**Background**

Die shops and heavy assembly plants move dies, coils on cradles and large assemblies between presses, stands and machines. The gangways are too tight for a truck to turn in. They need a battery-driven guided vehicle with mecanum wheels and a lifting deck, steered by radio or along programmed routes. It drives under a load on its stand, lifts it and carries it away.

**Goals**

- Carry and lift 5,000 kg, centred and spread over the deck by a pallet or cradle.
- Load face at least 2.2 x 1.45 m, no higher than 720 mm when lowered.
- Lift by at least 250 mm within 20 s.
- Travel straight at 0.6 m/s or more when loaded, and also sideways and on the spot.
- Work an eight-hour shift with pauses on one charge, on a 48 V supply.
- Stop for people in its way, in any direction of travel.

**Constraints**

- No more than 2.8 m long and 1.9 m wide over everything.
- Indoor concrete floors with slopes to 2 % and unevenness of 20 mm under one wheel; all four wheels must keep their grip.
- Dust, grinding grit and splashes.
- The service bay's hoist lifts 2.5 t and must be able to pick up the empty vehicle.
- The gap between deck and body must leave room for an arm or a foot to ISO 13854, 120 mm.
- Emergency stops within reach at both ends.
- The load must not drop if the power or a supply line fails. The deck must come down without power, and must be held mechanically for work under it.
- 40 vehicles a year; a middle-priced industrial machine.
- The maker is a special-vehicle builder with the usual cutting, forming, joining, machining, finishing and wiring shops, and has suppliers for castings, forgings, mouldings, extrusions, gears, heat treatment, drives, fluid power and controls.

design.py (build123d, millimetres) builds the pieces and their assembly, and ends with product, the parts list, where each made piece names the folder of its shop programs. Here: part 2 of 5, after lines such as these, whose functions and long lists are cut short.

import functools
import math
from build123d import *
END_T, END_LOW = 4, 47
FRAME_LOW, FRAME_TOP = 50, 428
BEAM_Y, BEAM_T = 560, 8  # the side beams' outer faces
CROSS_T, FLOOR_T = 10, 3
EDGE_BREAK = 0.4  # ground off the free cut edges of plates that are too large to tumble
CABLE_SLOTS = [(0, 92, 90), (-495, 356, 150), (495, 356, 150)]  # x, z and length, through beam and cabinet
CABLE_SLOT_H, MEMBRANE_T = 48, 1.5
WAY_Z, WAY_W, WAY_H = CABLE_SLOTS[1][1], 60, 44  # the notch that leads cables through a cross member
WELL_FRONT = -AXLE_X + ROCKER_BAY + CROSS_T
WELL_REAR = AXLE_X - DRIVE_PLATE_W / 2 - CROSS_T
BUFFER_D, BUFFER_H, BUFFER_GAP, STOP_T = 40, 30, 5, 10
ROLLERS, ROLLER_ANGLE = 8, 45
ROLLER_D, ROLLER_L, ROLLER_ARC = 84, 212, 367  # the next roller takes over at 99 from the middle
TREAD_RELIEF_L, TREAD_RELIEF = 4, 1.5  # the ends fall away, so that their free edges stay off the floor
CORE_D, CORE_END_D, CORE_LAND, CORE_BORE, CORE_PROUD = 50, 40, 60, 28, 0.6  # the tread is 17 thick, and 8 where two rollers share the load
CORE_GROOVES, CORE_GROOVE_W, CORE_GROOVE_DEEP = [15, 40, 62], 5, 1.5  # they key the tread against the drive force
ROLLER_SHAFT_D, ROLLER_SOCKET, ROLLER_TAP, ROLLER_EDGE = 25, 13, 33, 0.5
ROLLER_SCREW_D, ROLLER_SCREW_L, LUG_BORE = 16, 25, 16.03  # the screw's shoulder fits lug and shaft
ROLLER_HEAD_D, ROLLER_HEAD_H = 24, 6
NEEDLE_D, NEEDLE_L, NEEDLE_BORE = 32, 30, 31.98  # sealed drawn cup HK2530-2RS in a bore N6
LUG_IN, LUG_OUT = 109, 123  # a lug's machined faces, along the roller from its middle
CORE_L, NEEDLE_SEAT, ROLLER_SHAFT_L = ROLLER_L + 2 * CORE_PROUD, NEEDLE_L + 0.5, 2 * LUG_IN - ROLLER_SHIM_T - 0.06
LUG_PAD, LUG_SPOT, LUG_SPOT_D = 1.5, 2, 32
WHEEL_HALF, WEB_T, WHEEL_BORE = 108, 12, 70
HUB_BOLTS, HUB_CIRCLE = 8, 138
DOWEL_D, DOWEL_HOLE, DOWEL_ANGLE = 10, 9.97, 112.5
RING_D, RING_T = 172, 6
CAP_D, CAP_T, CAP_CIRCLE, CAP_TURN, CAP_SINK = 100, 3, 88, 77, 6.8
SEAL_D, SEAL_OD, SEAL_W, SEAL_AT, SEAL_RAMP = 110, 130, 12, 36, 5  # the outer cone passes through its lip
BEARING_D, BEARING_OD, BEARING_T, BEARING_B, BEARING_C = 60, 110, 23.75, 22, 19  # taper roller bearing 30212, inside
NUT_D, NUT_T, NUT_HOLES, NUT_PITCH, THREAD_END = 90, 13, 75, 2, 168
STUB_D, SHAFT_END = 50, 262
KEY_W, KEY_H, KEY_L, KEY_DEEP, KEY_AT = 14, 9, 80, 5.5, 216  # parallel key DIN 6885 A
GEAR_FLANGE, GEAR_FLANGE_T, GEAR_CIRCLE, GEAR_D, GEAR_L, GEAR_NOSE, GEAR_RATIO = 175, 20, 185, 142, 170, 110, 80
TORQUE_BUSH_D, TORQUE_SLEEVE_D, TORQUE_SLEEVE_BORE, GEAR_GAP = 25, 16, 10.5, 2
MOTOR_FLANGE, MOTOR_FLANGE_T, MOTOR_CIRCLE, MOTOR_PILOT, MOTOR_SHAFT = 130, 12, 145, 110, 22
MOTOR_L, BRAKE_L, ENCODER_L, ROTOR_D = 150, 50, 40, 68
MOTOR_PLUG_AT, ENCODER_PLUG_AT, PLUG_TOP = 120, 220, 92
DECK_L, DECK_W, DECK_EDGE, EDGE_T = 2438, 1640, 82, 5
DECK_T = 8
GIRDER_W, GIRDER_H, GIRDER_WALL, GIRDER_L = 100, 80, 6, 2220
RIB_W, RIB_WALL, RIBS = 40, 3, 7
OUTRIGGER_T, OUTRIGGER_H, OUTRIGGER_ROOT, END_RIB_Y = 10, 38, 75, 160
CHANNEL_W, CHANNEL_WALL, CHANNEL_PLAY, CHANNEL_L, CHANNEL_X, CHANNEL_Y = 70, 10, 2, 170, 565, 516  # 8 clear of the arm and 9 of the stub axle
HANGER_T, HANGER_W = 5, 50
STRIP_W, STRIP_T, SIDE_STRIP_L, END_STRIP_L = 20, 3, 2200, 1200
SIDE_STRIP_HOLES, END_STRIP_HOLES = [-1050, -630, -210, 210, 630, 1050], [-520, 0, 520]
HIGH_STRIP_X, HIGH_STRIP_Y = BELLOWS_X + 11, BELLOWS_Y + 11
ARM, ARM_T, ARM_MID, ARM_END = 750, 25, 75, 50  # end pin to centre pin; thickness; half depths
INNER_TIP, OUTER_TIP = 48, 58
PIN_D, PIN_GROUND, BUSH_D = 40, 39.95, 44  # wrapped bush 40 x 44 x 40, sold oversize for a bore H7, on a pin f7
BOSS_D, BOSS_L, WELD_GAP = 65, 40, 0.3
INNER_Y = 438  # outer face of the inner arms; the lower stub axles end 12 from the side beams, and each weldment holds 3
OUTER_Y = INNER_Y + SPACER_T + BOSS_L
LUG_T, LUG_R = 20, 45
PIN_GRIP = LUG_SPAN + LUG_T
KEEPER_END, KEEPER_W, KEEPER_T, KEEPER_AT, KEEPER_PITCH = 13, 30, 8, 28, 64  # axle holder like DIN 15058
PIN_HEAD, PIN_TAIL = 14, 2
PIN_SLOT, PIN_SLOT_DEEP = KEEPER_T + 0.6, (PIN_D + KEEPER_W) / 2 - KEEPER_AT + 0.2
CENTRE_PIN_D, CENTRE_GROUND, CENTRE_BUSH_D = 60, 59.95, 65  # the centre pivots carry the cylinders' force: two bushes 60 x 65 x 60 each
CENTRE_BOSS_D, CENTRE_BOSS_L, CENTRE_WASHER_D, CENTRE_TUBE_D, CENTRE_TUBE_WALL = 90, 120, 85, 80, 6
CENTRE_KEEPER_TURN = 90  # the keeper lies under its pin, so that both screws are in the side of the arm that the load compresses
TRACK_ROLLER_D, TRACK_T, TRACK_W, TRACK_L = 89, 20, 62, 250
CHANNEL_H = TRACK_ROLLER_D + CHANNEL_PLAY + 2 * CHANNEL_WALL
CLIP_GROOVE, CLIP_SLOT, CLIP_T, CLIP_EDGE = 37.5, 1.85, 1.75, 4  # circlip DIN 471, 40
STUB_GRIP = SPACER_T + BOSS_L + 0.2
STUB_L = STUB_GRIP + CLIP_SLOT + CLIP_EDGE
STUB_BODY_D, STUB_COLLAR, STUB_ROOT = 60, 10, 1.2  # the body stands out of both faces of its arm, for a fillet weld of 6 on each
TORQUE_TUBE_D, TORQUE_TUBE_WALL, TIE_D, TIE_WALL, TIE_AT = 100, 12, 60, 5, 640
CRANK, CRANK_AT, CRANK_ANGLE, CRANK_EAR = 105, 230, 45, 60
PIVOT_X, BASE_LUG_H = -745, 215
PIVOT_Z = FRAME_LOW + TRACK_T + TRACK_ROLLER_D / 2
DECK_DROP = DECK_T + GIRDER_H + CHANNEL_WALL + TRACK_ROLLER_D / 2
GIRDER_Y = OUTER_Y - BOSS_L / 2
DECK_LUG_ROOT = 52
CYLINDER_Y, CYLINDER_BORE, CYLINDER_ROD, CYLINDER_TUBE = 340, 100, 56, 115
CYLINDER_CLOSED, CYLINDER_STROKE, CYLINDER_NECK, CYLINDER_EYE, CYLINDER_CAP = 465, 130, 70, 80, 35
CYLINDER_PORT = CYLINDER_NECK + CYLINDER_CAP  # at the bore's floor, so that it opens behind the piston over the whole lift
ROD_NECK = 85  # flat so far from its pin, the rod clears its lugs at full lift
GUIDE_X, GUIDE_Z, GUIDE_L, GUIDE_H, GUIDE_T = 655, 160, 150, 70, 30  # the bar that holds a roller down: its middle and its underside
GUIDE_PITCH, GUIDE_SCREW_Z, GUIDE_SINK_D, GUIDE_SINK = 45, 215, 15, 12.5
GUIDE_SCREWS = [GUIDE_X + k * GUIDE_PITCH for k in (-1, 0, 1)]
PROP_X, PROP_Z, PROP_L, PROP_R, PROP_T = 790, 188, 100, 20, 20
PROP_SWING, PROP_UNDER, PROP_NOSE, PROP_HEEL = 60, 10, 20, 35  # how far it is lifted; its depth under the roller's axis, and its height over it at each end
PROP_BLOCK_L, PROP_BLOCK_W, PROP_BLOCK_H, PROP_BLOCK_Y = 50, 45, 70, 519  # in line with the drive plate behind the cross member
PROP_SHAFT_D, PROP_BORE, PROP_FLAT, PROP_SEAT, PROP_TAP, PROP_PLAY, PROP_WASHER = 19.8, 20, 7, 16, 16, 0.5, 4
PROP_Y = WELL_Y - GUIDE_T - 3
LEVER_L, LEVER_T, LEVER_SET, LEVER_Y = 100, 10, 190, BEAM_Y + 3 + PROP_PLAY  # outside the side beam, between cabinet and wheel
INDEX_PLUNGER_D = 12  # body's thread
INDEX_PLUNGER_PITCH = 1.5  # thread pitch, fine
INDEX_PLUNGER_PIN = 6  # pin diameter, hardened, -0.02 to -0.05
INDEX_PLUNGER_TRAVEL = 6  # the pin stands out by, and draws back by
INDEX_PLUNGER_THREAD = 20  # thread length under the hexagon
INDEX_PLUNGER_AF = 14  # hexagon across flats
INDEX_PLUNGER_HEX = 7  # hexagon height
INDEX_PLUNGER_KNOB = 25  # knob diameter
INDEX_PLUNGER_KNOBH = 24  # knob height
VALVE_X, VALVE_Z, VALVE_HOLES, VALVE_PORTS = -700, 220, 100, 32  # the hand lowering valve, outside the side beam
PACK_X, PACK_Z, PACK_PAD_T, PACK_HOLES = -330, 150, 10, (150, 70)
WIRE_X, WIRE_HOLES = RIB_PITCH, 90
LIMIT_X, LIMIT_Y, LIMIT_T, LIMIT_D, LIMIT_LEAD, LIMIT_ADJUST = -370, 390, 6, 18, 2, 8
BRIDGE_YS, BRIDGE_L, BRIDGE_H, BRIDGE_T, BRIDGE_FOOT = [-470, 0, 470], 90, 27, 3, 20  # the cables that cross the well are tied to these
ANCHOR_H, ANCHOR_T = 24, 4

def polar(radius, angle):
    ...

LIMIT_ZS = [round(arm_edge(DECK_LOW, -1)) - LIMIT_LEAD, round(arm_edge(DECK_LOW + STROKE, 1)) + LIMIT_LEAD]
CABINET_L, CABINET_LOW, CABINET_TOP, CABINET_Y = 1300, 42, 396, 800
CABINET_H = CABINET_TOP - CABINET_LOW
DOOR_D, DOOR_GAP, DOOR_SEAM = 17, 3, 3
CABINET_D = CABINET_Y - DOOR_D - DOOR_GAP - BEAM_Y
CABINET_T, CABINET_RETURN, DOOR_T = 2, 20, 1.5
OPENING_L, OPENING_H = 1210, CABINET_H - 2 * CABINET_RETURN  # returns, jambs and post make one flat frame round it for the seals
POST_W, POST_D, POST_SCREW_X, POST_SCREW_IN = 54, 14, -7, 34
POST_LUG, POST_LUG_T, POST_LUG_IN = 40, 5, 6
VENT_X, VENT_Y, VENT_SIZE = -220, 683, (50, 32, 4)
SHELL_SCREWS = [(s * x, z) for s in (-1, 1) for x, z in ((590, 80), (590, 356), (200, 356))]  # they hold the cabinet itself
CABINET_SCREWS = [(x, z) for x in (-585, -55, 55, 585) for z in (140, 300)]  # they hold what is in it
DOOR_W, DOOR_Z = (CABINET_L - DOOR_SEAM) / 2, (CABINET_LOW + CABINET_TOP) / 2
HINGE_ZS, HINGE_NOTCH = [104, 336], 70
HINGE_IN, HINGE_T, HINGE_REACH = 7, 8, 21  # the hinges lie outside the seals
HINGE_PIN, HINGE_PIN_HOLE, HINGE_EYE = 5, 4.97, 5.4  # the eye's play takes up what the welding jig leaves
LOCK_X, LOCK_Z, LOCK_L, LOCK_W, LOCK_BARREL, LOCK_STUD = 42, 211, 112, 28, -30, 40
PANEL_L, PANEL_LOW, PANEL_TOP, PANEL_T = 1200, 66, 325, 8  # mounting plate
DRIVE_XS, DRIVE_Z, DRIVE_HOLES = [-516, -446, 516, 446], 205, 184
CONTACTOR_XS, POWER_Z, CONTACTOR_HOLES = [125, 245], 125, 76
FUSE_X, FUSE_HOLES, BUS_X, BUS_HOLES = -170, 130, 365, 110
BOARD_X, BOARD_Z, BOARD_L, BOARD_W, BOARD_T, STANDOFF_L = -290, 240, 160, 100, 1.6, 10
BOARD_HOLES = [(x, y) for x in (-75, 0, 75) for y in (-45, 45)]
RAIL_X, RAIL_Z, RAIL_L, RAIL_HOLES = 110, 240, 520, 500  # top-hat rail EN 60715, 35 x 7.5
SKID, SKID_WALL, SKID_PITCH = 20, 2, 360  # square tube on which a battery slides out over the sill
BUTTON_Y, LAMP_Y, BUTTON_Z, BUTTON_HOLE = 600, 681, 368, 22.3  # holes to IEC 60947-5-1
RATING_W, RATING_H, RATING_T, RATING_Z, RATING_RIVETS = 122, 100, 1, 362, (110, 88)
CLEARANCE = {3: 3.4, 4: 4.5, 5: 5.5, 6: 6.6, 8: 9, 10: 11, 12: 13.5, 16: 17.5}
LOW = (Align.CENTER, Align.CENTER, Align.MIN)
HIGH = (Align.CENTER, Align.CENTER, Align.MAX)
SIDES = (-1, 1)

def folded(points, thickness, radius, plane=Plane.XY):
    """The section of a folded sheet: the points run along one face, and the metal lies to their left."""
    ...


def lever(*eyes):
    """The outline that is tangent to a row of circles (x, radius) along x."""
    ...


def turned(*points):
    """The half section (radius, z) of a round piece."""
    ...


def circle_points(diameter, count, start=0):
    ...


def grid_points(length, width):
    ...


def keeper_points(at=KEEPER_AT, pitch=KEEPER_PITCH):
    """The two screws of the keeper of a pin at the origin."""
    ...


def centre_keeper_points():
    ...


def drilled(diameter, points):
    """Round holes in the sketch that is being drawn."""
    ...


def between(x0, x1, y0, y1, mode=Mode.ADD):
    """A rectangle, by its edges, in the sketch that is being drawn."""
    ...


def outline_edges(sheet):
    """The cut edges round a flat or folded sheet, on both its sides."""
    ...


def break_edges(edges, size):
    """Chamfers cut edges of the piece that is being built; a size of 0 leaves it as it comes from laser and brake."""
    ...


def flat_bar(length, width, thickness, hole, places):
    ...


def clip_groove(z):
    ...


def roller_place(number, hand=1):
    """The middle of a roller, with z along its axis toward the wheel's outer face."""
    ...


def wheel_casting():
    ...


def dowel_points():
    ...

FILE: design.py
def wheel_half(hand):
    """Two like halves, back to back on z = 0, make a wheel."""
    with BuildPart() as half:
        add(wheel_casting())
        with BuildSketch():
            Circle(WHEEL_BORE / 2)
            with Locations(*circle_points(HUB_CIRCLE, HUB_BOLTS)):
                Circle(CLEARANCE[12] / 2)
            with Locations(*dowel_points()):
                Circle(DOWEL_HOLE / 2)
        extrude(amount=WEB_T, mode=Mode.SUBTRACT)
        chamfer(half.edges().filter_by(GeomType.CIRCLE).filter_by(lambda e: abs(e.radius - WHEEL_BORE / 2) < 0.01), 1)
        with Locations(*[roller_place(k) * Pos(0, 0, LUG_OUT) for k in range(ROLLERS)]):
            Cylinder(LUG_SPOT_D / 2, 5, align=LOW, mode=Mode.SUBTRACT)
            Cylinder(LUG_BORE / 2, LUG_OUT - LUG_IN + 1, align=HIGH, mode=Mode.SUBTRACT)
        if hand < 0:
            mirror(about=Plane.XZ, mode=Mode.REPLACE)
    return half.part


def make_left_wheel_half():
    return wheel_half(1)


def make_right_wheel_half():
    return wheel_half(-1)


def crown_radius(z):
    """The roller's radius at z from its middle."""
    return ROLLER_D / 2 - ROLLER_ARC + math.sqrt(ROLLER_ARC**2 - z**2)


def barrel(half):
    with BuildSketch(Plane.XZ) as section:
        with BuildLine():
            land = half - TREAD_RELIEF_L
            brow, end = crown_radius(land), crown_radius(half) - TREAD_RELIEF
            ThreePointArc((brow, -land), (crown_radius(0), 0), (brow, land))
            Polyline((brow, land), (end, half), (0, half), (0, -half), (end, -half), (brow, -land))
        make_face()
    return section.sketch


def groove_diameter(z):
    """The floor of a core's groove at z from its middle."""
    return CORE_D - (CORE_D - CORE_END_D) * max(0, 2 * z - CORE_LAND) / (CORE_L - CORE_LAND) - 2 * CORE_GROOVE_DEEP


def core_blank():
    """The lathe holds it by the straight land in its middle."""
    half = [(CORE_D / 2, CORE_LAND / 2), (CORE_END_D / 2, CORE_L / 2), (0, CORE_L / 2)]
    with BuildPart() as blank:
        with BuildSketch(Plane.XZ):
            Polygon(*half, *[(r, -z) for r, z in half[::-1]], align=None)
            for z in [s * groove for s in SIDES for groove in CORE_GROOVES]:
                between(groove_diameter(abs(z)) / 2, CORE_D, z - CORE_GROOVE_W / 2, z + CORE_GROOVE_W / 2, Mode.SUBTRACT)
        revolve(axis=Axis.Z)
    return blank.part


def make_roller_core():
    half = CORE_L / 2
    with BuildPart() as core:
        add(core_blank())
        Hole(CORE_BORE / 2)
        with Locations((0, 0, half), (0, 0, -half)):
            Cylinder(NEEDLE_BORE / 2, 2 * NEEDLE_SEAT, mode=Mode.SUBTRACT)
        chamfer(core.edges().filter_by(GeomType.CIRCLE).filter_by(lambda e: abs(e.radius - NEEDLE_BORE / 2) < 0.01 and abs(e.center().Z) > half - 1), 0.4)
    return core.part


def make_roller_tread():
    with BuildPart() as tread:
        revolve(barrel(ROLLER_L / 2), Axis.Z)
        fillet(tread.edges().filter_by(GeomType.CIRCLE).group_by(SortBy.RADIUS)[0], 1.5)
        add(core_blank(), mode=Mode.SUBTRACT)
    return tread.part


def make_roller_shaft():
    """Hardened and ground h6 as sold. It stands between two lugs with a shim at its inner end, and a shoulder screw through each draws it tight."""
    half = ROLLER_SHAFT_L / 2
    with BuildPart() as shaft:
        Cylinder(ROLLER_SHAFT_D / 2, 2 * half)
        with Locations(Pos(0, 0, half), Rot(180, 0, 0) * Pos(0, 0, half)):
            Hole(LUG_BORE / 2, ROLLER_SOCKET)
            Hole(12 / 2, ROLLER_TAP)
            Hole(10.2 / 2, ROLLER_TAP + 6)
        chamfer(shaft.edges().filter_by(GeomType.CIRCLE).filter_by(lambda e: abs(e.center().Z) > half - 1), ROLLER_EDGE)
    return shaft.part


def cap_points():
    return circle_points(CAP_CIRCLE, 3, CAP_TURN)


def make_clamp_ring():
    with BuildPart() as ring:
        with BuildSketch():
            Circle(RING_D / 2)
            drilled(WHEEL_BORE + 1, [(0, 0)])
            drilled(CLEARANCE[12], circle_points(HUB_CIRCLE, HUB_BOLTS))
            drilled(3, cap_points())
        extrude(amount=RING_T)
    return ring.part


def make_centre_cap():
    with BuildPart() as cap:
        Cylinder(CAP_D / 2, CAP_T, align=HIGH)
        with Locations(*cap_points()):
            CounterSinkHole(CLEARANCE[3] / 2, CAP_SINK / 2, counter_sink_angle=90)
    return cap.part


# ---- Scissor

def scissor_arm(tip, keeper):
    """The fixed end is at -x, the roller's end at +x."""
    with BuildPart() as arm:
        with BuildSketch():
            add(lever((-ARM, ARM_END), (0, ARM_MID), (ARM, tip)))
            drilled(BOSS_D + WELD_GAP, [(-ARM, 0)])
            drilled(CENTRE_BOSS_D + WELD_GAP, [(0, 0)])
            drilled(STUB_BODY_D + WELD_GAP, [(ARM, 0)])
            if keeper:
                with Locations(Rot(0, 0, CENTRE_KEEPER_TURN)):
                    drilled(10, centre_keeper_points())
        extrude(amount=ARM_T / 2, both=True)
    return arm.part


def make_inner_arm():
    return scissor_arm(INNER_TIP, keeper=False)


def make_outer_arm():
    return scissor_arm(OUTER_TIP, keeper=True)


def cross_tube(diameter, wall, arm_y):
    with BuildPart() as tube:
        Cylinder(diameter / 2, 2 * (arm_y - ARM_T))
        Hole(diameter / 2 - wall)
    return tube.part


def make_inner_torque_tube():
    return cross_tube(TORQUE_TUBE_D, TORQUE_TUBE_WALL, INNER_Y)


def make_outer_torque_tube():
    return cross_tube(TORQUE_TUBE_D, TORQUE_TUBE_WALL, OUTER_Y)


def make_inner_tie_tube():
    return cross_tube(TIE_D, TIE_WALL, INNER_Y)


def make_outer_tie_tube():
    return cross_tube(TIE_D, TIE_WALL, OUTER_Y)


def make_centre_tube():
    """It ties the two centre bosses together and takes the moment of their pins."""
    return make_ring(CENTRE_TUBE_D, CENTRE_TUBE_D - 2 * CENTRE_TUBE_WALL, 2 * (INNER_Y - CENTRE_BOSS_L))


def make_cylinder_lug():
    """It sits astride a torque tube; the origin is its pin."""
    with BuildPart() as lug:
        with BuildSketch():
            add(lever((-CRANK, CRANK_EAR), (0, LUG_R)))
            between(-2 * CRANK, -CRANK, -CRANK, CRANK, Mode.SUBTRACT)
            drilled(TORQUE_TUBE_D + WELD_GAP, [(-CRANK, 0)])
            drilled(PIN_D, [(0, 0)])
            drilled(10, keeper_points())
        extrude(amount=LUG_T / 2, both=True)
    return lug.part


def make_base_lug():
    """It stands on the floor, against the cross member; the origin is its pin."""
    back, sole = WELL_FRONT - PIVOT_X, FRAME_LOW - PIVOT_Z
    with BuildPart() as lug:
        with BuildSketch() as flat:
            Polygon((back, sole), (LUG_R, sole), (LUG_R, 25), (back + 15, BASE_LUG_H), (back, BASE_LUG_H), align=None)
            fillet(flat.vertices().sort_by_distance((LUG_R, 25, 0))[0], LUG_R)
            drilled(PIN_D, [(0, 0)])
            drilled(10, keeper_points())
        extrude(amount=LUG_T / 2, both=True)
    return lug.part


def make_deck_lug():
    """It hangs under a girder, which lies toward -x; the origin is its pin."""
    top = DECK_T + GIRDER_H - DECK_DROP
    with BuildPart() as lug:
        with BuildSketch():
            add(lever((top, DECK_LUG_ROOT), (0, LUG_R)))
            between(3 * top, top, -CRANK, CRANK, Mode.SUBTRACT)
            drilled(PIN_D, [(0, 0)])
            drilled(10, keeper_points())
        extrude(amount=LUG_T / 2, both=True)
    return lug.part


def kept_pin(size, ground, grip):
    """z = 0 is the face that its keeper lies on."""
    with BuildPart() as pin:
        with Locations((0, 0, PIN_HEAD)):
            Cylinder(ground / 2, PIN_HEAD + grip + PIN_TAIL, align=HIGH)
        chamfer(pin.edges().filter_by(GeomType.CIRCLE), 1)
        with BuildSketch(Plane.XY.offset(KEEPER_T / 2)):
            between(-size, PIN_SLOT_DEEP - size / 2, -size, size)
        extrude(amount=PIN_SLOT / 2, both=True, mode=Mode.SUBTRACT)
    return pin.part


def make_pivot_pin():
    return kept_pin(PIN_D, PIN_GROUND, PIN_GRIP)


def make_centre_pin():
    return kept_pin(CENTRE_PIN_D, CENTRE_GROUND, OUTER_Y - INNER_Y + CENTRE_BOSS_L)


def keeper_plate(screws):
    x, y = screws[1]
    with BuildPart() as keeper:
        with BuildSketch():
            with Locations((x, 0)):
                RectangleRounded(KEEPER_W, 2 * (y + KEEPER_END), 4)
            drilled(CLEARANCE[10], screws)
        extrude(amount=KEEPER_T)
    return keeper.part


def make_pin_keeper():
    return keeper_plate(keeper_points())


def make_centre_keeper():
    return keeper_plate(centre_keeper_points())


def make_stub_axle():
    """z = 0 is the shoulder that the roller's washer runs on; the body below it is welded to both faces of an arm."""
    with BuildPart() as stub:
        Cylinder(STUB_BODY_D / 2, ARM_T + 2 * STUB_COLLAR, align=HIGH)
        chamfer(stub.edges().filter_by(GeomType.CIRCLE), 1)
        Cylinder(PIN_GROUND / 2, STUB_L, align=LOW)
        fillet(stub.edges().filter_by(GeomType.CIRCLE).group_by(SortBy.RADIUS)[0].sort_by(Axis.Z)[0], STUB_ROOT)
        chamfer(stub.edges().sort_by(Axis.Z)[-1], 1)
        clip_groove(STUB_GRIP)
    return stub.part


def make_track():
    with BuildPart() as track:
        Box(TRACK_L, TRACK_W, TRACK_T, align=LOW)
    return track.part


def guide_holes():
    return [(x - GUIDE_X, GUIDE_SCREW_Z - GUIDE_Z - GUIDE_H / 2) for x in GUIDE_SCREWS]


def make_track_guide():
    """It keeps a roller on its track. Its screws are sunk in the face z = 0, which the service prop swings past."""
    with BuildPart() as guide:
        Box(GUIDE_L, GUIDE_H, GUIDE_T, align=HIGH)
        with Locations(*guide_holes()):
            CounterBoreHole(CLEARANCE[8] / 2, GUIDE_SINK_D / 2, GUIDE_SINK)
    return guide.part


def make_prop_block():
    """Welded to track and cross member, it takes the service prop's thrust."""
    with BuildPart() as block:
        Box(PROP_BLOCK_L, PROP_BLOCK_W, PROP_BLOCK_H, align=LOW)
    return block.part


def make_service_prop():
    """Drawn as set, hanging from its shaft at the origin. The heel is an arc about the nose, so the thrust stays level with the roller's axis."""
    heel, level = WELL_REAR - PROP_BLOCK_L - PROP_X, PIVOT_Z - PROP_Z
    nose, sole = heel - PROP_L, level - PROP_UNDER
    on_heel = lambda rise: (nose + math.sqrt(PROP_L**2 - rise**2), level + rise)
    with BuildPart() as prop:
        with BuildSketch():
            with BuildLine():
                back, top = polar(PROP_R, -55), polar(PROP_R, 125)
                Polyline(top, (nose, level + PROP_NOSE), (nose, sole), on_heel(-PROP_UNDER))
                ThreePointArc(on_heel(-PROP_UNDER), on_heel(0), on_heel(PROP_HEEL))
                Line(on_heel(PROP_HEEL), back)
                ThreePointArc(back, (PROP_R, 0), top)
            make_face()
        extrude(amount=PROP_T / 2, both=True)
        with BuildSketch(Plane.XY.rotated((0, 0, LEVER_SET))):
            Circle(PROP_BORE / 2 + 0.1)
            between(-PROP_BORE, -PROP_FLAT - 0.2, -PROP_BORE, PROP_BORE, Mode.SUBTRACT)
        extrude(amount=PROP_T / 2, both=True, mode=Mode.SUBTRACT)
    return prop.part


def make_prop_shaft():
    """z = 0 is the shoulder of the flat that drives the prop; the lever is welded to the upper end."""
    with BuildPart() as shaft:
        with Locations((0, 0, -PROP_SEAT)):
            Cylinder(PROP_SHAFT_D / 2, PROP_SEAT + LEVER_Y + LEVER_T - PROP_Y, align=LOW)
        chamfer(shaft.edges().filter_by(GeomType.CIRCLE), 1)
        with BuildSketch():
            between(-PROP_BORE, -PROP_FLAT, -PROP_BORE, PROP_BORE)
        extrude(amount=-PROP_SEAT, mode=Mode.SUBTRACT)
        with Locations(Pos(0, 0, -PROP_SEAT) * Rot(180, 0, 0)):
            Hole(8 / 2, PROP_TAP)
            Hole(6.8 / 2, PROP_TAP + 4)
    return shaft.part


def make_prop_lever():
    """Its index plunger is the handle, and locks it to the side beam, stowed or set."""
    with BuildPart() as arm:
        with BuildSketch():
            add(lever((0, 21), (LEVER_L, 16)))
            drilled(PROP_SHAFT_D + WELD_GAP, [(0, 0)])
            drilled(INDEX_PLUNGER_D, [(LEVER_L, 0)])
        extrude(amount=LEVER_T)
    return arm.part


def make_pump_pad():
    with BuildPart() as pad:
        with BuildSketch():
            RectangleRounded(PACK_HOLES[0] + 30, PACK_HOLES[1] + 30, 8)
            drilled(8, grid_points(*PACK_HOLES))
        extrude(amount=PACK_PAD_T)
    return pad.part


def make_encoder_pad():
    return flat_bar(WIRE_HOLES + 24, 60, PACK_PAD_T, 6, [-WIRE_HOLES / 2, WIRE_HOLES / 2])


def make_limit_bracket():
    with BuildPart() as bracket:
        section = folded([(0, LIMIT_ZS[1] - FRAME_LOW + 30), (0, 0), (45, 0)], LIMIT_T, LIMIT_T, Plane.YZ)
        extrude(section, amount=25, both=True)
        with BuildSketch(Plane.XZ):
            with Locations(*[(0, z - FRAME_LOW) for z in LIMIT_ZS]):
                SlotCenterToCenter(2 * LIMIT_ADJUST, LIMIT_D + 0.5, rotation=90)
        extrude(amount=-LIMIT_T, mode=Mode.SUBTRACT)
    return bracket.part


def make_cable_bridge():
    """Its two feet are welded to the floor plate."""
    with BuildPart() as bridge:
        half = [(BRIDGE_L / 2 + BRIDGE_FOOT, BRIDGE_T), (BRIDGE_L / 2, BRIDGE_T), (BRIDGE_L / 2, BRIDGE_H)]
        extrude(folded(half + [(-x, z) for x, z in half[::-1]], BRIDGE_T, BRIDGE_T, Plane.XZ), amount=10, both=True)
    return bridge.part


# ---- Deck

def make_deck_plate():
    """One of two: the laser's table is 1500 wide"""
    with BuildPart() as plate:
        Box(DECK_L / 2 - EDGE_T, DECK_W - 2 * EDGE_T, DECK_T, align=(Align.MIN, Align.CENTER, Align.MAX))
    return plate.part


def deck_edge(length, edge):
    """Its outer face looks toward +z; the deck plate is welded along the top of the inner one."""
    with BuildPart() as rim:
        Box(length, DECK_EDGE, EDGE_T, align=(Align.CENTER, Align.MAX, Align.CENTER))
        inner, _, outer = rim.edges().group_by(Axis.Z)
        break_edges([*outer, inner.sort_by(Axis.Y)[0]], edge)
    return rim.part


def make_deck_side(edge=EDGE_BREAK):
    return deck_edge(DECK_L, edge)


def make_deck_end(edge=EDGE_BREAK):
    return deck_edge(DECK_W - 2 * EDGE_T, edge)


def box_tube(length, width, wall, height=GIRDER_H):
    with BuildPart() as tube:
        with BuildSketch(Plane.YZ):
            RectangleRounded(width, height, 1.5 * wall)
            RectangleRounded(width - 2 * wall, height - 2 * wall, 0.5 * wall, mode=Mode.SUBTRACT)
        extrude(amount=length / 2, both=True)
    return tube.part


def make_deck_girder():
    return box_tube(GIRDER_L, GIRDER_W, GIRDER_WALL)


def make_deck_rib():
    return box_tube(2 * GIRDER_Y - GIRDER_W, RIB_W, RIB_WALL)


def make_outrigger():
    """From a girder over the bellows to the deck's side."""
    reach = DECK_W / 2 - EDGE_T - GIRDER_Y - GIRDER_W / 2
    with BuildPart() as rib:
        with BuildSketch():
            Polygon((0, 0), (0, 9 - GIRDER_H), (OUTRIGGER_ROOT - 30, 9 - GIRDER_H), (OUTRIGGER_ROOT + 15, -OUTRIGGER_H), (reach, -OUTRIGGER_H), (reach, 0), align=None)
        extrude(amount=OUTRIGGER_T / 2, both=True)
    return rib.part


def make_end_rib():
    with BuildPart() as rib:
        Box((DECK_L - GIRDER_L) / 2 - EDGE_T, OUTRIGGER_H, OUTRIGGER_T, align=(Align.MIN, Align.MAX, Align.CENTER))
    return rib.part


def make_wire_anchor():
    """It hangs under a rib and takes the clip of the height encoder's wire."""
    with BuildPart() as anchor:
        with BuildSketch() as flat:
            between(-10, 10, -ANCHOR_H, 0)
            fillet(flat.vertices().group_by(Axis.Y)[0], 6)
            drilled(8, [(0, 8 - ANCHOR_H)])
        extrude(amount=ANCHOR_T / 2, both=True)
    return anchor.part


def make_roller_channel():
    """Milled from bar; its back lies on z = 0."""
    with BuildPart() as channel:
        with BuildSketch(Plane.YZ):
            between(-CHANNEL_H / 2, CHANNEL_H / 2, 0, CHANNEL_W)
            between(CHANNEL_WALL - CHANNEL_H / 2, CHANNEL_H / 2 - CHANNEL_WALL, CHANNEL_WALL, CHANNEL_W, Mode.SUBTRACT)
        extrude(amount=CHANNEL_L / 2, both=True)
    return channel.part


def bellows_hanger(length, places):
    """A flat bar under the ribs; its tapped holes lie on y = 0, near its outer edge."""
    with BuildPart() as bar:
        with BuildSketch():
            between(-length / 2, length / 2, -11, HANGER_W - 11)
            drilled(5, [(x, 0) for x in places])
        extrude(amount=HANGER_T)
    return bar.part


SIDE_HANGER_L, END_HANGER_L = DECK_L - 2 * EDGE_T, 2 * (HIGH_STRIP_Y + 11 - HANGER_W)


def make_side_hanger():
    return bellows_hanger(SIDE_HANGER_L, SIDE_STRIP_HOLES)


def make_end_hanger():
    return bellows_hanger(END_HANGER_L, END_STRIP_HOLES)


def make_side_strip():
    return flat_bar(SIDE_STRIP_L, STRIP_W, STRIP_T, CLEARANCE[5] + 1, SIDE_STRIP_HOLES)


def make_end_strip():
    return flat_bar(END_STRIP_L, STRIP_W, STRIP_T, CLEARANCE[5] + 1, END_STRIP_HOLES)


# ---- Cabinets, with the back on y = 0 and the doors toward -y

def post_screws():
    return [(POST_SCREW_X, s * (CABINET_H / 2 - POST_SCREW_IN)) for s in SIDES]


def make_cabinet_shell():
    front, low, top = -CABINET_D, CABINET_LOW, CABINET_TOP
    with BuildPart() as shell:
        section = folded([(front, low + CABINET_RETURN), (front, low), (0, low), (0, top), (front, top), (front, top - CABINET_RETURN)], CABINET_T, CABINET_T, Plane.YZ)
        extrude(section, amount=CABINET_L / 2 - CABINET_T, both=True)
        with BuildSketch(Plane.XZ):
            with Locations(*SHELL_SCREWS, *CABINET_SCREWS):
                Circle(CLEARANCE[8] / 2 + 0.5)
            for x, z, length in CABLE_SLOTS:
                with Locations((x, z)):
                    SlotOverall(length, CABLE_SLOT_H)
        extrude(amount=CABINET_T, mode=Mode.SUBTRACT)
        with Locations((VENT_X, BEAM_Y - VENT_Y, top)):
            Hole(BUTTON_HOLE / 2, CABINET_T)
    return shell.part


def make_cabinet_side(edge=EDGE_BREAK):
    """Its outer face looks toward +z."""
    with BuildPart() as side:
        with BuildSketch():
            RectangleRounded(CABINET_D, CABINET_H, 2 * CABINET_T)
        extrude(amount=CABINET_T / 2, both=True)
        break_edges(side.edges().group_by(Axis.Z)[-1], edge)
    return side.part


def make_battery_skid():
    return box_tube(CABINET_D - 4 * CABINET_T - 2, SKID, SKID_WALL, SKID)


def make_door_jamb():
    """Welded flush between the shell's returns; x = 0 is the hinges' axis, and the hinge arms are welded into its notches."""
    wall = HINGE_IN - CABINET_T
    with BuildPart() as jamb:
        with BuildSketch():
            between(HINGE_IN - (CABINET_L - OPENING_L) / 2, wall, DOOR_Z - OPENING_H / 2, DOOR_Z + OPENING_H / 2)
            for z in HINGE_ZS:
                between(-HINGE_REACH - WELD_GAP / 2, wall, z - HINGE_T - WELD_GAP / 2, z + WELD_GAP / 2, Mode.SUBTRACT)
        extrude(amount=CABINET_T / 2, both=True)
    return jamb.part


def make_post_lug():
    """Welded behind a return, it sets the post flush; the origin is its screw, and +y points into the opening."""
    with BuildPart() as lug:
        with BuildSketch():
            with Locations((-POST_SCREW_X, POST_LUG / 2 + POST_LUG_IN - POST_SCREW_IN)):
                RectangleRounded(POST_LUG, POST_LUG, 3)
            drilled(5, [(0, 0)])
        extrude(amount=POST_LUG_T / 2, both=True)
    return lug.part


def make_door_post():
    """Both seals bear on its face, z = 0, and the lock's cam catches behind its flange; it comes out to let the mounting plate in."""
    half = POST_W / 2
    with BuildPart() as post:
        extrude(folded([(half, -POST_D), (half, 0), (-half, 0), (-half, -POST_D)], CABINET_T, CABINET_T, Plane.XZ), amount=(OPENING_H - 0.6) / 2, both=True)
        with Locations(*post_screws()):
            Hole(CLEARANCE[5] / 2 + 0.25)
    return post.part


def door(hinge, edge):
    """A tray with its face on z = 0 and its rim toward -z; hinge is the side, along x, on which it hangs."""
    bend = 2 * DOOR_T
    with BuildPart() as tray:
        Box(DOOR_W - 2 * bend, CABINET_H - 2 * bend, DOOR_T, align=HIGH)
        for turn, reach, length in ((0, DOOR_W, CABINET_H), (90, CABINET_H, DOOR_W), (180, DOOR_W, CABINET_H), (270, CABINET_H, DOOR_W)):
            half = reach / 2
            rim = [(half, -DOOR_D), (half, 0), (half - 10, 0)]
            if turn == 0 and hinge < 0:  # the locked door shuts over this lip
                rim[0:1] = [(half + 12, -DOOR_D - 0.2), (half, -DOOR_D - 0.2)]
            extrude(folded(rim, DOOR_T, DOOR_T, Plane(Rot(0, 0, turn) * Plane.XZ.location)), amount=length / 2 - bend, both=True)
        with Locations(*[(hinge * DOOR_W / 2, z - DOOR_Z, -DOOR_D) for z in HINGE_ZS]):
            Box(4 * DOOR_T, HINGE_NOTCH, 4, mode=Mode.SUBTRACT)
        if hinge > 0:
            x, y = LOCK_X - (DOOR_W + DOOR_SEAM) / 2, LOCK_Z - DOOR_Z
            with Locations((x, y + LOCK_BARREL)):
                Hole(BUTTON_HOLE / 2)
            with Locations((x, y + LOCK_STUD)):
                Hole(CLEARANCE[5] / 2)
        break_edges(outline_edges(tray.part).filter_by(lambda e: e.length > DOOR_D), edge)
    return tray.part


def make_left_door(edge=EDGE_BREAK):
    return door(-1, edge)


def make_right_door(edge=EDGE_BREAK):
    return door(1, edge)


def make_hinge_arm():
    """A goose neck from the cabinet's side, at +x, to the door's pin at the origin; the cabinet lies toward +y."""
    wall, near = HINGE_IN - CABINET_T, DOOR_D + DOOR_GAP - HINGE_IN
    with BuildPart() as arm:
        with BuildSketch() as flat:
            Polygon((0, -4.5), (0, 2), (-14, 2), (-14, near), (wall, near), (wall, near + 30), (-HINGE_REACH, near + 8), (-HINGE_REACH, -4.5), align=None)
            Circle(4.5)
            drilled(HINGE_EYE, [(0, 0)])
        extrude(amount=HINGE_T / 2, both=True)
    return arm.part


def make_hinge_lug():
    """Reamed first, then held on a jig's pin and welded by its tail inside the door's face; the pin at the origin points down."""
    with BuildPart() as lug:
        with BuildSketch():
            Polygon((-HINGE_REACH, DOOR_T - HINGE_IN), (3, DOOR_T - HINGE_IN), (4.5, -3), (4.5, 4.5), (-6, 4.5), (-HINGE_REACH, 0), align=None)
            drilled(HINGE_PIN_HOLE, [(0, 0)])
        extrude(amount=HINGE_T / 2, both=True)
    return lug.part

def unit_screws():
    pair = lambda x, z, dx, dz: [(x + s * dx / 2, z + s * dz / 2) for s in SIDES]
    rows = [p for x in DRIVE_XS for p in pair(x, DRIVE_Z, 0, DRIVE_HOLES)] + [p for x in CONTACTOR_XS for p in pair(x, POWER_Z, 0, CONTACTOR_HOLES)]
    return rows + pair(FUSE_X, POWER_Z, FUSE_HOLES, 0) + pair(BUS_X, POWER_Z, 0, BUS_HOLES)


def panel_taps():
    return {5: unit_screws() + [(RAIL_X + s * RAIL_HOLES / 2, RAIL_Z) for s in SIDES], 3: [(BOARD_X + x, BOARD_Z + z) for x, z in BOARD_HOLES]}


def make_mounting_plate():
    """Thick enough for the units' screws, and to lead the drives' heat into the side beam."""
    with BuildPart() as plate:
        with BuildSketch() as flat:
            between(-PANEL_L / 2, PANEL_L / 2, PANEL_LOW, PANEL_TOP)
            between(-55, 55, PANEL_LOW, 122, Mode.SUBTRACT)  # the battery's cables come through here
            for x, z in SHELL_SCREWS:
                if z < PANEL_TOP:
                    between(x - 15, x + 15, PANEL_LOW, z + 15, Mode.SUBTRACT)
            fillet(flat.vertices(), 5)
            drilled(CLEARANCE[8] + 1, CABINET_SCREWS)
            for size, points in panel_taps().items():
                drilled(size, points)
        extrude(amount=-PANEL_T)
    return plate.part


def make_controller_board():
    with BuildPart() as board:
        with BuildSketch():
            Rectangle(BOARD_L, BOARD_W)
            drilled(3.2, BOARD_HOLES)
        extrude(amount=BOARD_T)
    return board.part


# ---- Standard parts

SOCKET_KEY = {3: 2.5, 5: 4, 6: 5, 8: 6, 10: 8, 12: 10}
CAP_HEAD = {3: 5.5, 5: 8.5, 6: 10, 8: 13, 10: 16, 12: 18}
BUTTON_HEAD = {4: (7.6, 2.2, 2.5), 5: (9.5, 2.75, 3), 8: (14, 4.4, 5)}


def key_socket(top, flats, depth):
    with BuildSketch(Plane.XY.offset(top)) as hexagon:
        RegularPolygon(flats / 2, 6, major_radius=False)
    extrude(hexagon.sketch, amount=-depth, mode=Mode.SUBTRACT)


def make_cap_screw(size, length):
    with BuildPart() as screw:
        Cylinder(CAP_HEAD[size] / 2, size, align=LOW)
        Cylinder(size / 2, length, align=HIGH)
        key_socket(size, SOCKET_KEY[size], 0.55 * size)
    return screw.part


def make_button_screw(size, length, flange=0):
    head, high, key = BUTTON_HEAD[size]
    with BuildPart() as screw:
        with BuildSketch(Plane.XZ):
            with BuildLine():
                Polyline((0.65 * key, high), (0, high), (0, -length), (size / 2, -length), (size / 2, 0), (head / 2, 0), (head / 2, 0.15 * high))
                RadiusArc((head / 2, 0.15 * high), (0.65 * key, high), -0.6 * head)
            make_face()
        revolve(axis=Axis.Z)
        if flange:
            Cylinder(flange / 2, 0.35 * high, align=LOW)
        key_socket(high, key, 0.6 * high)
    return screw.part


def make_countersunk_screw():
    with BuildPart() as screw:
        revolve(turned((0, 0), (3.36, 0), (1.5, -1.86), (1.5, -8), (0, -8)), Axis.Z)
        key_socket(0, 2, 1.2)
    return screw.part


def hexagon_bar(flats, height, bore=0):
    with BuildPart() as bar:
        with BuildSketch():
            RegularPolygon(flats / 2, 6, major_radius=False)
            if bore:
                drilled(bore, [(0, 0)])
        extrude(amount=height)
    return bar.part


def make_insert_nut(size, flats, height, over_all):
    with BuildPart() as nut:
        add(hexagon_bar(flats, height))
        Cylinder(0.45 * flats, over_all, align=LOW)
        Hole(size / 2)
    return nut.part


def make_hub_bolt():
    with BuildPart() as bolt:
        add(hexagon_bar(18, 7.5))
        revolve(turned((0, 0), (11, 0), (11, 6.3), (9, 7.5), (0, 7.5)), Axis.Z, mode=Mode.INTERSECT)
        Cylinder(6, 50, align=HIGH)
    return bolt.part


def make_ring(outside, bore, thickness):
    with BuildPart() as ring:
        Cylinder(outside / 2, thickness, align=LOW)
        Hole(bore / 2)
    return ring.part


def make_dowel(diameter, length):
    with BuildPart() as pin:
        Cylinder(diameter / 2, length, align=LOW)
        chamfer(pin.edges().filter_by(GeomType.CIRCLE), 0.1 * diameter)
    return pin.part


def make_standoff():
    with BuildPart() as standoff:
        add(hexagon_bar(5.5, STANDOFF_L))
        with Locations((0, 0, STANDOFF_L)):
            Hole(1.5, 7)
        Cylinder(1.5, 6, align=HIGH)
    return standoff.part


def make_blind_rivet():
    grip = RATING_T + END_T
    with BuildPart() as rivet:
        revolve(turned((1, 1.3), (2.2, 1.1), (3.35, 0.45), (3.35, 0), (1.6, 0), (1.6, -grip), (2.3, -grip - 1.3), (1.7, -grip - 3.2), (0, -grip - 3.2), (0, 0.4), (1, 0.4)), Axis.Z)
    return rivet.part


def make_circlip():
    inner = CLIP_GROOVE / 2
    with BuildPart() as clip:
        with BuildSketch():
            with Locations((0, 0.9)):
                Circle(inner + 3.5)
            between(-7.8, 7.8, -inner - 5, -inner / 2)
            drilled(CLIP_GROOVE, [(0, 0)])
            between(-2.8, 2.8, -2 * inner, 0, Mode.SUBTRACT)
            drilled(2.5, [(s * 5.3, -inner - 2) for s in SIDES])
        extrude(amount=CLIP_T)
    return clip.part


def make_roller_screw():
    head, shoulder, tip = ROLLER_HEAD_D / 2, ROLLER_SCREW_D / 2, -ROLLER_SCREW_L - 18
    with BuildPart() as screw:
        revolve(turned((0, ROLLER_HEAD_H), (head - 2, ROLLER_HEAD_H), (head, ROLLER_HEAD_H - 2), (head, 0), (shoulder, 0), (shoulder, -ROLLER_SCREW_L), (6, -ROLLER_SCREW_L), (6, tip), (0, tip)), Axis.Z)
        key_socket(ROLLER_HEAD_H, 8, 4.5)
    return screw.part


def make_hinge_pin():
    """Driven up into the door's lug: its head, under the hinge arm, keeps the door from being lifted off."""
    with BuildPart() as pin:
        Cylinder(4.4, 3.3, align=HIGH)
        fillet(pin.edges().sort_by(Axis.Z)[0], 3)
        Cylinder(HINGE_PIN / 2, 2 * HINGE_T, align=LOW)
        chamfer(pin.edges().sort_by(Axis.Z)[-1], 0.5)
    return pin.part


def make_index_plunger_body():
    with BuildPart() as body:
        Cylinder(INDEX_PLUNGER_D / 2, INDEX_PLUNGER_THREAD, align=(Align.CENTER, Align.CENTER, Align.MAX))
        chamfer(body.edges().group_by(Axis.Z)[0], 0.6 * INDEX_PLUNGER_PITCH)
        with BuildSketch():
            RegularPolygon(INDEX_PLUNGER_AF / 2, 6, major_radius=False)
        extrude(amount=INDEX_PLUNGER_HEX)
        Cylinder(INDEX_PLUNGER_PIN / 2 + 0.03, 4 * INDEX_PLUNGER_THREAD, mode=Mode.SUBTRACT)
    return body.part


def make_index_plunger_plunger():
    low, r = INDEX_PLUNGER_HEX + 0.3, INDEX_PLUNGER_KNOB / 2  # the knob's underside
    with BuildPart() as plunger:
        with Locations((0, 0, -INDEX_PLUNGER_THREAD - INDEX_PLUNGER_TRAVEL)):
            Cylinder(INDEX_PLUNGER_PIN / 2, INDEX_PLUNGER_THREAD + INDEX_PLUNGER_TRAVEL + low + 1, align=(Align.CENTER, Align.CENTER, Align.MIN))
        chamfer(plunger.edges().group_by(Axis.Z)[0], 0.08 * INDEX_PLUNGER_PIN)
        with BuildSketch(Plane.XZ):
            with BuildLine():
                neck = Spline((0.62 * r, low), (0.94 * r, low + 0.55 * INDEX_PLUNGER_KNOBH), tangents=((-0.1, 1), (1, 0.9)))
                rim = ThreePointArc(neck @ 1, (r, low + 0.65 * INDEX_PLUNGER_KNOBH), (0.93 * r, low + 0.76 * INDEX_PLUNGER_KNOBH))
                crown = Spline(rim @ 1, (0, low + INDEX_PLUNGER_KNOBH), tangents=((-0.6, 0.5), (-1, 0)))
                Polyline(crown @ 1, (0, low), neck @ 0)
            make_face()
        revolve(axis=Axis.Z)
    return plunger.part


def make_grommet(length, width, wall):
    with BuildPart() as grommet:
        for grow, low, high in ((2, -2, 0), (0, 0, wall), (2, wall, wall + 2)):
            with BuildSketch(Plane.XY.offset(low)):
                for more, mode in ((grow, Mode.ADD), (-4, Mode.SUBTRACT)):
                    SlotOverall(length + 2 * more, width + 2 * more, mode=mode) if length > width else Circle(width / 2 + more, mode=mode)
            extrude(amount=high - low)
    return grommet.part


def make_cable_entry(length):
    """A grommet that is shut by a soft membrane; each cable is pushed through a pricked hole, which seals on it."""
    with BuildPart() as entry:
        add(make_grommet(length, CABLE_SLOT_H, BEAM_T + CABINET_T))
        with BuildSketch():
            SlotOverall(length, CABLE_SLOT_H)
        extrude(amount=MEMBRANE_T)
    return entry.part


def make_edge_grommet():
    """It lines a cable way, which lies toward +x."""
    with BuildPart() as grommet:
        for grow, thickness, low in ((3, 2, -CROSS_T / 2 - 2), (0, CROSS_T, -CROSS_T / 2), (3, 2, CROSS_T / 2)):
            with BuildSketch(Plane.XY.offset(low)):
                for more, mode in ((grow, Mode.ADD), (-2, Mode.SUBTRACT)):
                    RectangleRounded(2 * (WAY_W + more), WAY_H + 2 * more, 10 + more, mode=mode)
                between(0, 2 * WAY_W, -WAY_H, WAY_H, Mode.INTERSECT)
            extrude(amount=thickness)
    return grommet.part


def make_cable_gland():
    with BuildPart() as gland:
        add(hexagon_bar(11, 9))
        Cylinder(5, 13, align=LOW)
        fillet(gland.edges().sort_by(Axis.Z)[-1], 2)
        Cylinder(4, END_T, align=HIGH)
        Hole(4.2 / 2)
    return gland.part


def make_rocker_buffer():
    with BuildPart() as buffer:
        Cylinder(BUFFER_D / 2, BUFFER_H, align=LOW)
        fillet(buffer.edges().sort_by(Axis.Z)[-1], 3)
        Cylinder(4, 23, align=HIGH)
    return buffer.part


RACE, OUTER_RACE = (45.5, 50.5), (47, 52.5)  # radii at the two ends of a cup's raceway


def make_bearing_cup(small, large):
    with BuildPart() as cup:
        revolve(turned((small, 0), (BEARING_OD / 2 - 1.5, 0), (BEARING_OD / 2, 1.5), (BEARING_OD / 2, BEARING_C), (large, BEARING_C)), Axis.Z)
    return cup.part


def make_bearing_cone(bore, width, back, small, large):
    front, r = back - width, bore / 2
    with BuildPart() as cone:
        revolve(turned((r, front), (r + 6, front), (r + 6, 4), (small + 1, 3.9), (large - 0.1, 18.8), (r + 12, 21), (r + 12, back), (r + 2, back), (r, back - 2)), Axis.Z)
    return cone.part


def make_shaft_seal(shaft, bore):
    lip, rim = shaft / 2, bore / 2 + 0.1
    with BuildPart() as seal:
        revolve(turned((lip + 2.5, 0), (rim - 0.7, 0), (rim, 1.2), (rim, SEAL_W), (rim - 2.6, SEAL_W), (rim - 2.6, 3.4), (lip + 4, 3.4), (lip + 4, SEAL_W - 1), (lip + 2.6, SEAL_W - 1), (lip, 8.6)), Axis.Z)
    return seal.part


def make_lock_nut():
    """It lies sunk in the housing, so a face spanner turns it and its locking screw is reached from the end."""
    with BuildPart() as nut:
        revolve(turned((BEARING_D / 2, 0), (NUT_D / 2 - 5, 0), (NUT_D / 2, 2), (NUT_D / 2, NUT_T), (BEARING_D / 2, NUT_T)), Axis.Z)
        with Locations(*[(x, y, NUT_T) for x, y in circle_points(NUT_HOLES, 6)]):
            Hole(6 / 2, 8)
        with BuildSketch(Plane.XY.offset(NUT_T)):
            with Locations((0, NUT_HOLES / 2)):
                RegularPolygon(1.5, 6, major_radius=False)
        extrude(amount=-3, mode=Mode.SUBTRACT)
    return nut.part


def make_parallel_key():
    with BuildPart() as key:
        with BuildSketch():
            SlotOverall(KEY_L, KEY_W)
        extrude(amount=KEY_H)
    return key.part


# ---- Gearbox and motor, with z = 0 on the face that is bolted on and the unit toward -z

OUTPUT_D, OUTPUT_L, CARRIER_D, CARRIER_END, INPUT_D = 80, 90, 112, 128, 44
CLAMP_SCREW = Pos(15.5, 4, 17 - GEAR_L) * Rot(-90, 0, 0)


def make_gearbox_case():
    with BuildPart() as case:
        for side, low, high in ((GEAR_FLANGE, 0, GEAR_FLANGE_T), (MOTOR_FLANGE, GEAR_L - 22, GEAR_L)):
            with BuildSketch(Plane.XY.offset(-high)):
                RectangleRounded(side, side, 20)
            extrude(amount=high - low)
        Cylinder(GEAR_D / 2, GEAR_L - 22, align=HIGH)
        Cylinder(GEAR_NOSE / 2, 5, align=LOW)
        revolve(turned((0, 5), (50, 5), (50, 0), (OUTPUT_D / 2 + 0.03, 0), (OUTPUT_D / 2 + 0.03, 0.5 - OUTPUT_L), (CARRIER_D / 2 + 1, 0.5 - OUTPUT_L), (CARRIER_D / 2 + 1, -CARRIER_END - 0.5),
                       (INPUT_D / 2 + 0.03, -CARRIER_END - 0.5), (INPUT_D / 2 + 0.03, 6 - GEAR_L), (MOTOR_PILOT / 2, 6 - GEAR_L), (MOTOR_PILOT / 2, -GEAR_L), (0, -GEAR_L)), Axis.Z, mode=Mode.SUBTRACT)
        with Locations(*circle_points(GEAR_CIRCLE, 4, 45)):
            Hole(TORQUE_BUSH_D / 2, GEAR_FLANGE_T)
        with Locations(*[(x, y, -GEAR_L) for x, y in circle_points(MOTOR_CIRCLE, 4, 45)]):
            Hole(8 / 2, 18)
        with Locations(CLAMP_SCREW):
            Cylinder(5, GEAR_D, align=LOW, mode=Mode.SUBTRACT)  # the key's way to the clamp screw
    return case.part


def make_gearbox_output():
    """The last planet carrier, with its hollow shaft."""
    with BuildPart() as output:
        revolve(turned((STUB_D / 2 + 1, 4), (OUTPUT_D / 2, 4), (OUTPUT_D / 2, -OUTPUT_L), (CARRIER_D / 2, -OUTPUT_L), (CARRIER_D / 2, -CARRIER_END), (13, -CARRIER_END),
                       (13, -OUTPUT_L - 6), (0, -OUTPUT_L - 6), (0, 3 - OUTPUT_L), (STUB_D / 2, 3 - OUTPUT_L), (STUB_D / 2, 3)), Axis.Z)
        with BuildSketch(Plane.XY.offset(4)):
            between(0, STUB_D / 2 + 3.8, -KEY_W / 2, KEY_W / 2)
        extrude(amount=-OUTPUT_L - 1, mode=Mode.SUBTRACT)
    return output.part


def make_gearbox_input():
    """The first sun, with the slit collar that clamps the motor's shaft."""
    with BuildPart() as sun:
        revolve(turned((0, -OUTPUT_L - 8), (12, -OUTPUT_L - 8), (12, -CARRIER_END - 1), (INPUT_D / 2, -CARRIER_END - 1), (INPUT_D / 2, 7 - GEAR_L),
                       (MOTOR_SHAFT / 2, 7 - GEAR_L), (MOTOR_SHAFT / 2, 37 - GEAR_L), (0, 37 - GEAR_L)), Axis.Z)
        with Locations((INPUT_D / 2, 0, 7 - GEAR_L)):
            Box(INPUT_D, 2, 40, mode=Mode.SUBTRACT)
        with Locations(CLAMP_SCREW):
            Cylinder(4.5, INPUT_D, align=LOW, mode=Mode.SUBTRACT)
            Cylinder(CLEARANCE[5] / 2, 4, align=HIGH, mode=Mode.SUBTRACT)
            Cylinder(5 / 2, INPUT_D, align=HIGH, mode=Mode.SUBTRACT)
    return sun.part


def make_motor_stator():
    """The housing with its windings and the socket for power and brake."""
    with BuildPart() as stator:
        with BuildSketch():
            RectangleRounded(MOTOR_FLANGE, MOTOR_FLANGE, 20)
            drilled(CLEARANCE[8], circle_points(MOTOR_CIRCLE, 4, 45))
        extrude(amount=-MOTOR_FLANGE_T)
        with BuildSketch():
            Rectangle(MOTOR_FLANGE - 10, MOTOR_FLANGE - 10)
            Circle(MOTOR_CIRCLE / 2 - 8, mode=Mode.INTERSECT)
        extrude(amount=-MOTOR_L)
        Cylinder((MOTOR_PILOT - 0.04) / 2, 5, align=LOW)
        with Locations(Pos(0, 0, -MOTOR_PLUG_AT) * Rot(-90, 0, 0)):
            Cylinder(14, PLUG_TOP, align=LOW)
        Hole(25.06 / 2)
        with Locations((0, 0, -MOTOR_L / 2)):
            Cylinder(ROTOR_D / 2 + 0.8, MOTOR_L - 59, mode=Mode.SUBTRACT)
    return stator.part


def make_motor_rotor():
    with BuildPart() as rotor:
        revolve(turned((0, 35), (MOTOR_SHAFT / 2 - 1, 35), (MOTOR_SHAFT / 2, 34), (MOTOR_SHAFT / 2, 5), (12.5, 5), (12.5, -30), (ROTOR_D / 2, -30), (ROTOR_D / 2, 30 - MOTOR_L), (12.5, 30 - MOTOR_L),
                       (12.5, -MOTOR_L), (9.5, -MOTOR_L), (9.5, -MOTOR_L - BRAKE_L), (5, -MOTOR_L - BRAKE_L), (5, -MOTOR_L - BRAKE_L - 20), (0, -MOTOR_L - BRAKE_L - 20)), Axis.Z)
    return rotor.part


def make_motor_brake():
    with BuildPart() as brake:
        with Locations((0, 0, -MOTOR_L)):
            Cylinder(56, BRAKE_L, align=HIGH)
        chamfer(brake.edges().sort_by(Axis.Z)[0], 3)
        Hole(20 / 2)
    return brake.part


def make_motor_encoder():
    with BuildPart() as encoder:
        with Locations((0, 0, -MOTOR_L - BRAKE_L)):
            Cylinder(42, ENCODER_L, align=HIGH)
            fillet(encoder.edges().sort_by(Axis.Z)[0], 6)
        with Locations(Pos(0, 0, -ENCODER_PLUG_AT) * Rot(-90, 0, 0)):
            Cylinder(9, PLUG_TOP - 20, align=LOW)
        with Locations((0, 0, -MOTOR_L - BRAKE_L)):
            Cylinder(5.5, 22, align=HIGH, mode=Mode.SUBTRACT)
    return encoder.part


# ---- Hydraulics

def cylinder_eye(x, neck):
    with BuildPart() as eye:
        with BuildSketch(Plane.XY):
            with Locations((x, 0)):
                Circle(CYLINDER_EYE / 2)
            between(x, x + neck, -CYLINDER_ROD / 2, CYLINDER_ROD / 2)
            drilled(BUSH_D, [(x, 0)])
        extrude(amount=BOSS_L / 2, both=True)
        chamfer(eye.edges().filter_by(GeomType.CIRCLE).group_by(SortBy.RADIUS)[0], 0.8)
    return eye.part


def make_cylinder_barrel():
    """The foot pin lies along z and the rod points to +x; the port carries a hose-burst valve."""
    front = CYLINDER_CLOSED - ROD_NECK - 12
    with BuildPart() as barrel:
        with BuildSketch(Plane.YZ.offset(CYLINDER_NECK)):
            Circle(CYLINDER_TUBE / 2)
        extrude(amount=front - CYLINDER_NECK)
        chamfer(barrel.edges().filter_by(GeomType.CIRCLE), 2)
        with Locations((CYLINDER_PORT, 0, 0)):
            Cylinder(14, CYLINDER_TUBE / 2 + 30, align=LOW)
            Cylinder(4, CYLINDER_TUBE / 2 + 30, align=LOW, mode=Mode.SUBTRACT)
        for bore, start, end in ((CYLINDER_BORE, CYLINDER_NECK + CYLINDER_CAP, front - 75), (CYLINDER_ROD + 0.1, front - 75, front)):
            with BuildSketch(Plane.YZ.offset(start)):
                Circle(bore / 2)
            extrude(amount=end - start, mode=Mode.SUBTRACT)
        add(cylinder_eye(0, CYLINDER_NECK))
    return barrel.part


def make_cylinder_rod():
    """Drawn in its closed place in the barrel."""
    tail = CYLINDER_NECK + CYLINDER_CAP
    with BuildPart() as rod:
        for diameter, end in ((CYLINDER_BORE - 0.1, CYLINDER_CLOSED - ROD_NECK - 87 - CYLINDER_STROKE), (CYLINDER_ROD, CYLINDER_CLOSED - ROD_NECK)):
            with BuildSketch(Plane.YZ.offset(tail)):
                Circle(diameter / 2)
            extrude(amount=end - tail)
        add(cylinder_eye(CYLINDER_CLOSED, -ROD_NECK))
    return rod.part


def make_power_pack():
    """Valve block on its foot, with the motor toward -y and the tank toward +y; z = 0 is the pad."""
    axis = PACK_Z - FRAME_LOW - PACK_PAD_T
    with BuildPart() as pack:
        with BuildSketch():
            RectangleRounded(PACK_HOLES[0] + 26, PACK_HOLES[1] + 26, 6)
            drilled(CLEARANCE[8], grid_points(*PACK_HOLES))
        extrude(amount=6)
        Box(110, 100, axis + 60, align=LOW)
        with Locations(Pos(0, -50, axis) * Rot(90, 0, 0)):
            Cylinder(57, 200, align=LOW)
        with Locations(Pos(0, 50, axis) * Rot(-90, 0, 0)):
            Cylinder(85, 300, align=LOW)
        fillet(pack.edges().filter_by(GeomType.CIRCLE).sort_by(Axis.Y)[-1], 20)
        with Locations((0, 280, axis)):
            Cylinder(20, 110, align=LOW)  # filler and breather
        with Locations((0, -170, axis)):
            Box(56, 60, 105, align=LOW)  # starter contactor
        with Locations((0, 0, axis + 60)):
            Cylinder(19, 55, align=LOW)  # the lowering valve's coil
        with Locations(*[Pos(55, s * 14, axis + 20) * Rot(0, 90, 0) for s in SIDES]):
            Cylinder(12, 25, align=LOW)
        with Locations(*[Pos(-55, s * 14, axis + 20) * Rot(0, -90, 0) for s in SIDES]):
            Cylinder(8, 15, align=LOW)  # cylinder line and tank, for the hand lowering valve
    return pack.part


def make_hand_valve():
    """Its screw lets the deck down without power; a workshop's hand pump on its coupling raises it. Both ports pass through the side beam."""
    with BuildPart() as valve:
        add(footed_box((40, 76, 40), VALVE_HOLES, along_x=False, screw=8))
        with Locations(*circle_points(VALVE_PORTS, 2, 90)):
            Cylinder(8, BEAM_T + 10, align=HIGH)
        for y, diameter in ((18, 28), (-18, 18)):
            with Locations((0, y, 40)):
                Cylinder(diameter / 2, 30, align=LOW)
    return valve.part


def make_wire_encoder():
    with BuildPart() as encoder:
        with BuildSketch():
            RectangleRounded(WIRE_HOLES + 18, 56, 4)
            drilled(CLEARANCE[6], circle_points(WIRE_HOLES, 2))
        extrude(amount=4)
        Box(64, 56, 70, align=LOW)
        Cylinder(6, 85, align=LOW)
        with Locations(Pos(0, -28, 38) * Rot(90, 0, 0)):
            Cylinder(26, 40, align=LOW)
    return encoder.part


def make_limit_switch():
    with BuildPart() as switch:
        with Locations((0, 0, 19)):
            Cylinder(LIMIT_D / 2, 60, align=HIGH)
    return switch.part
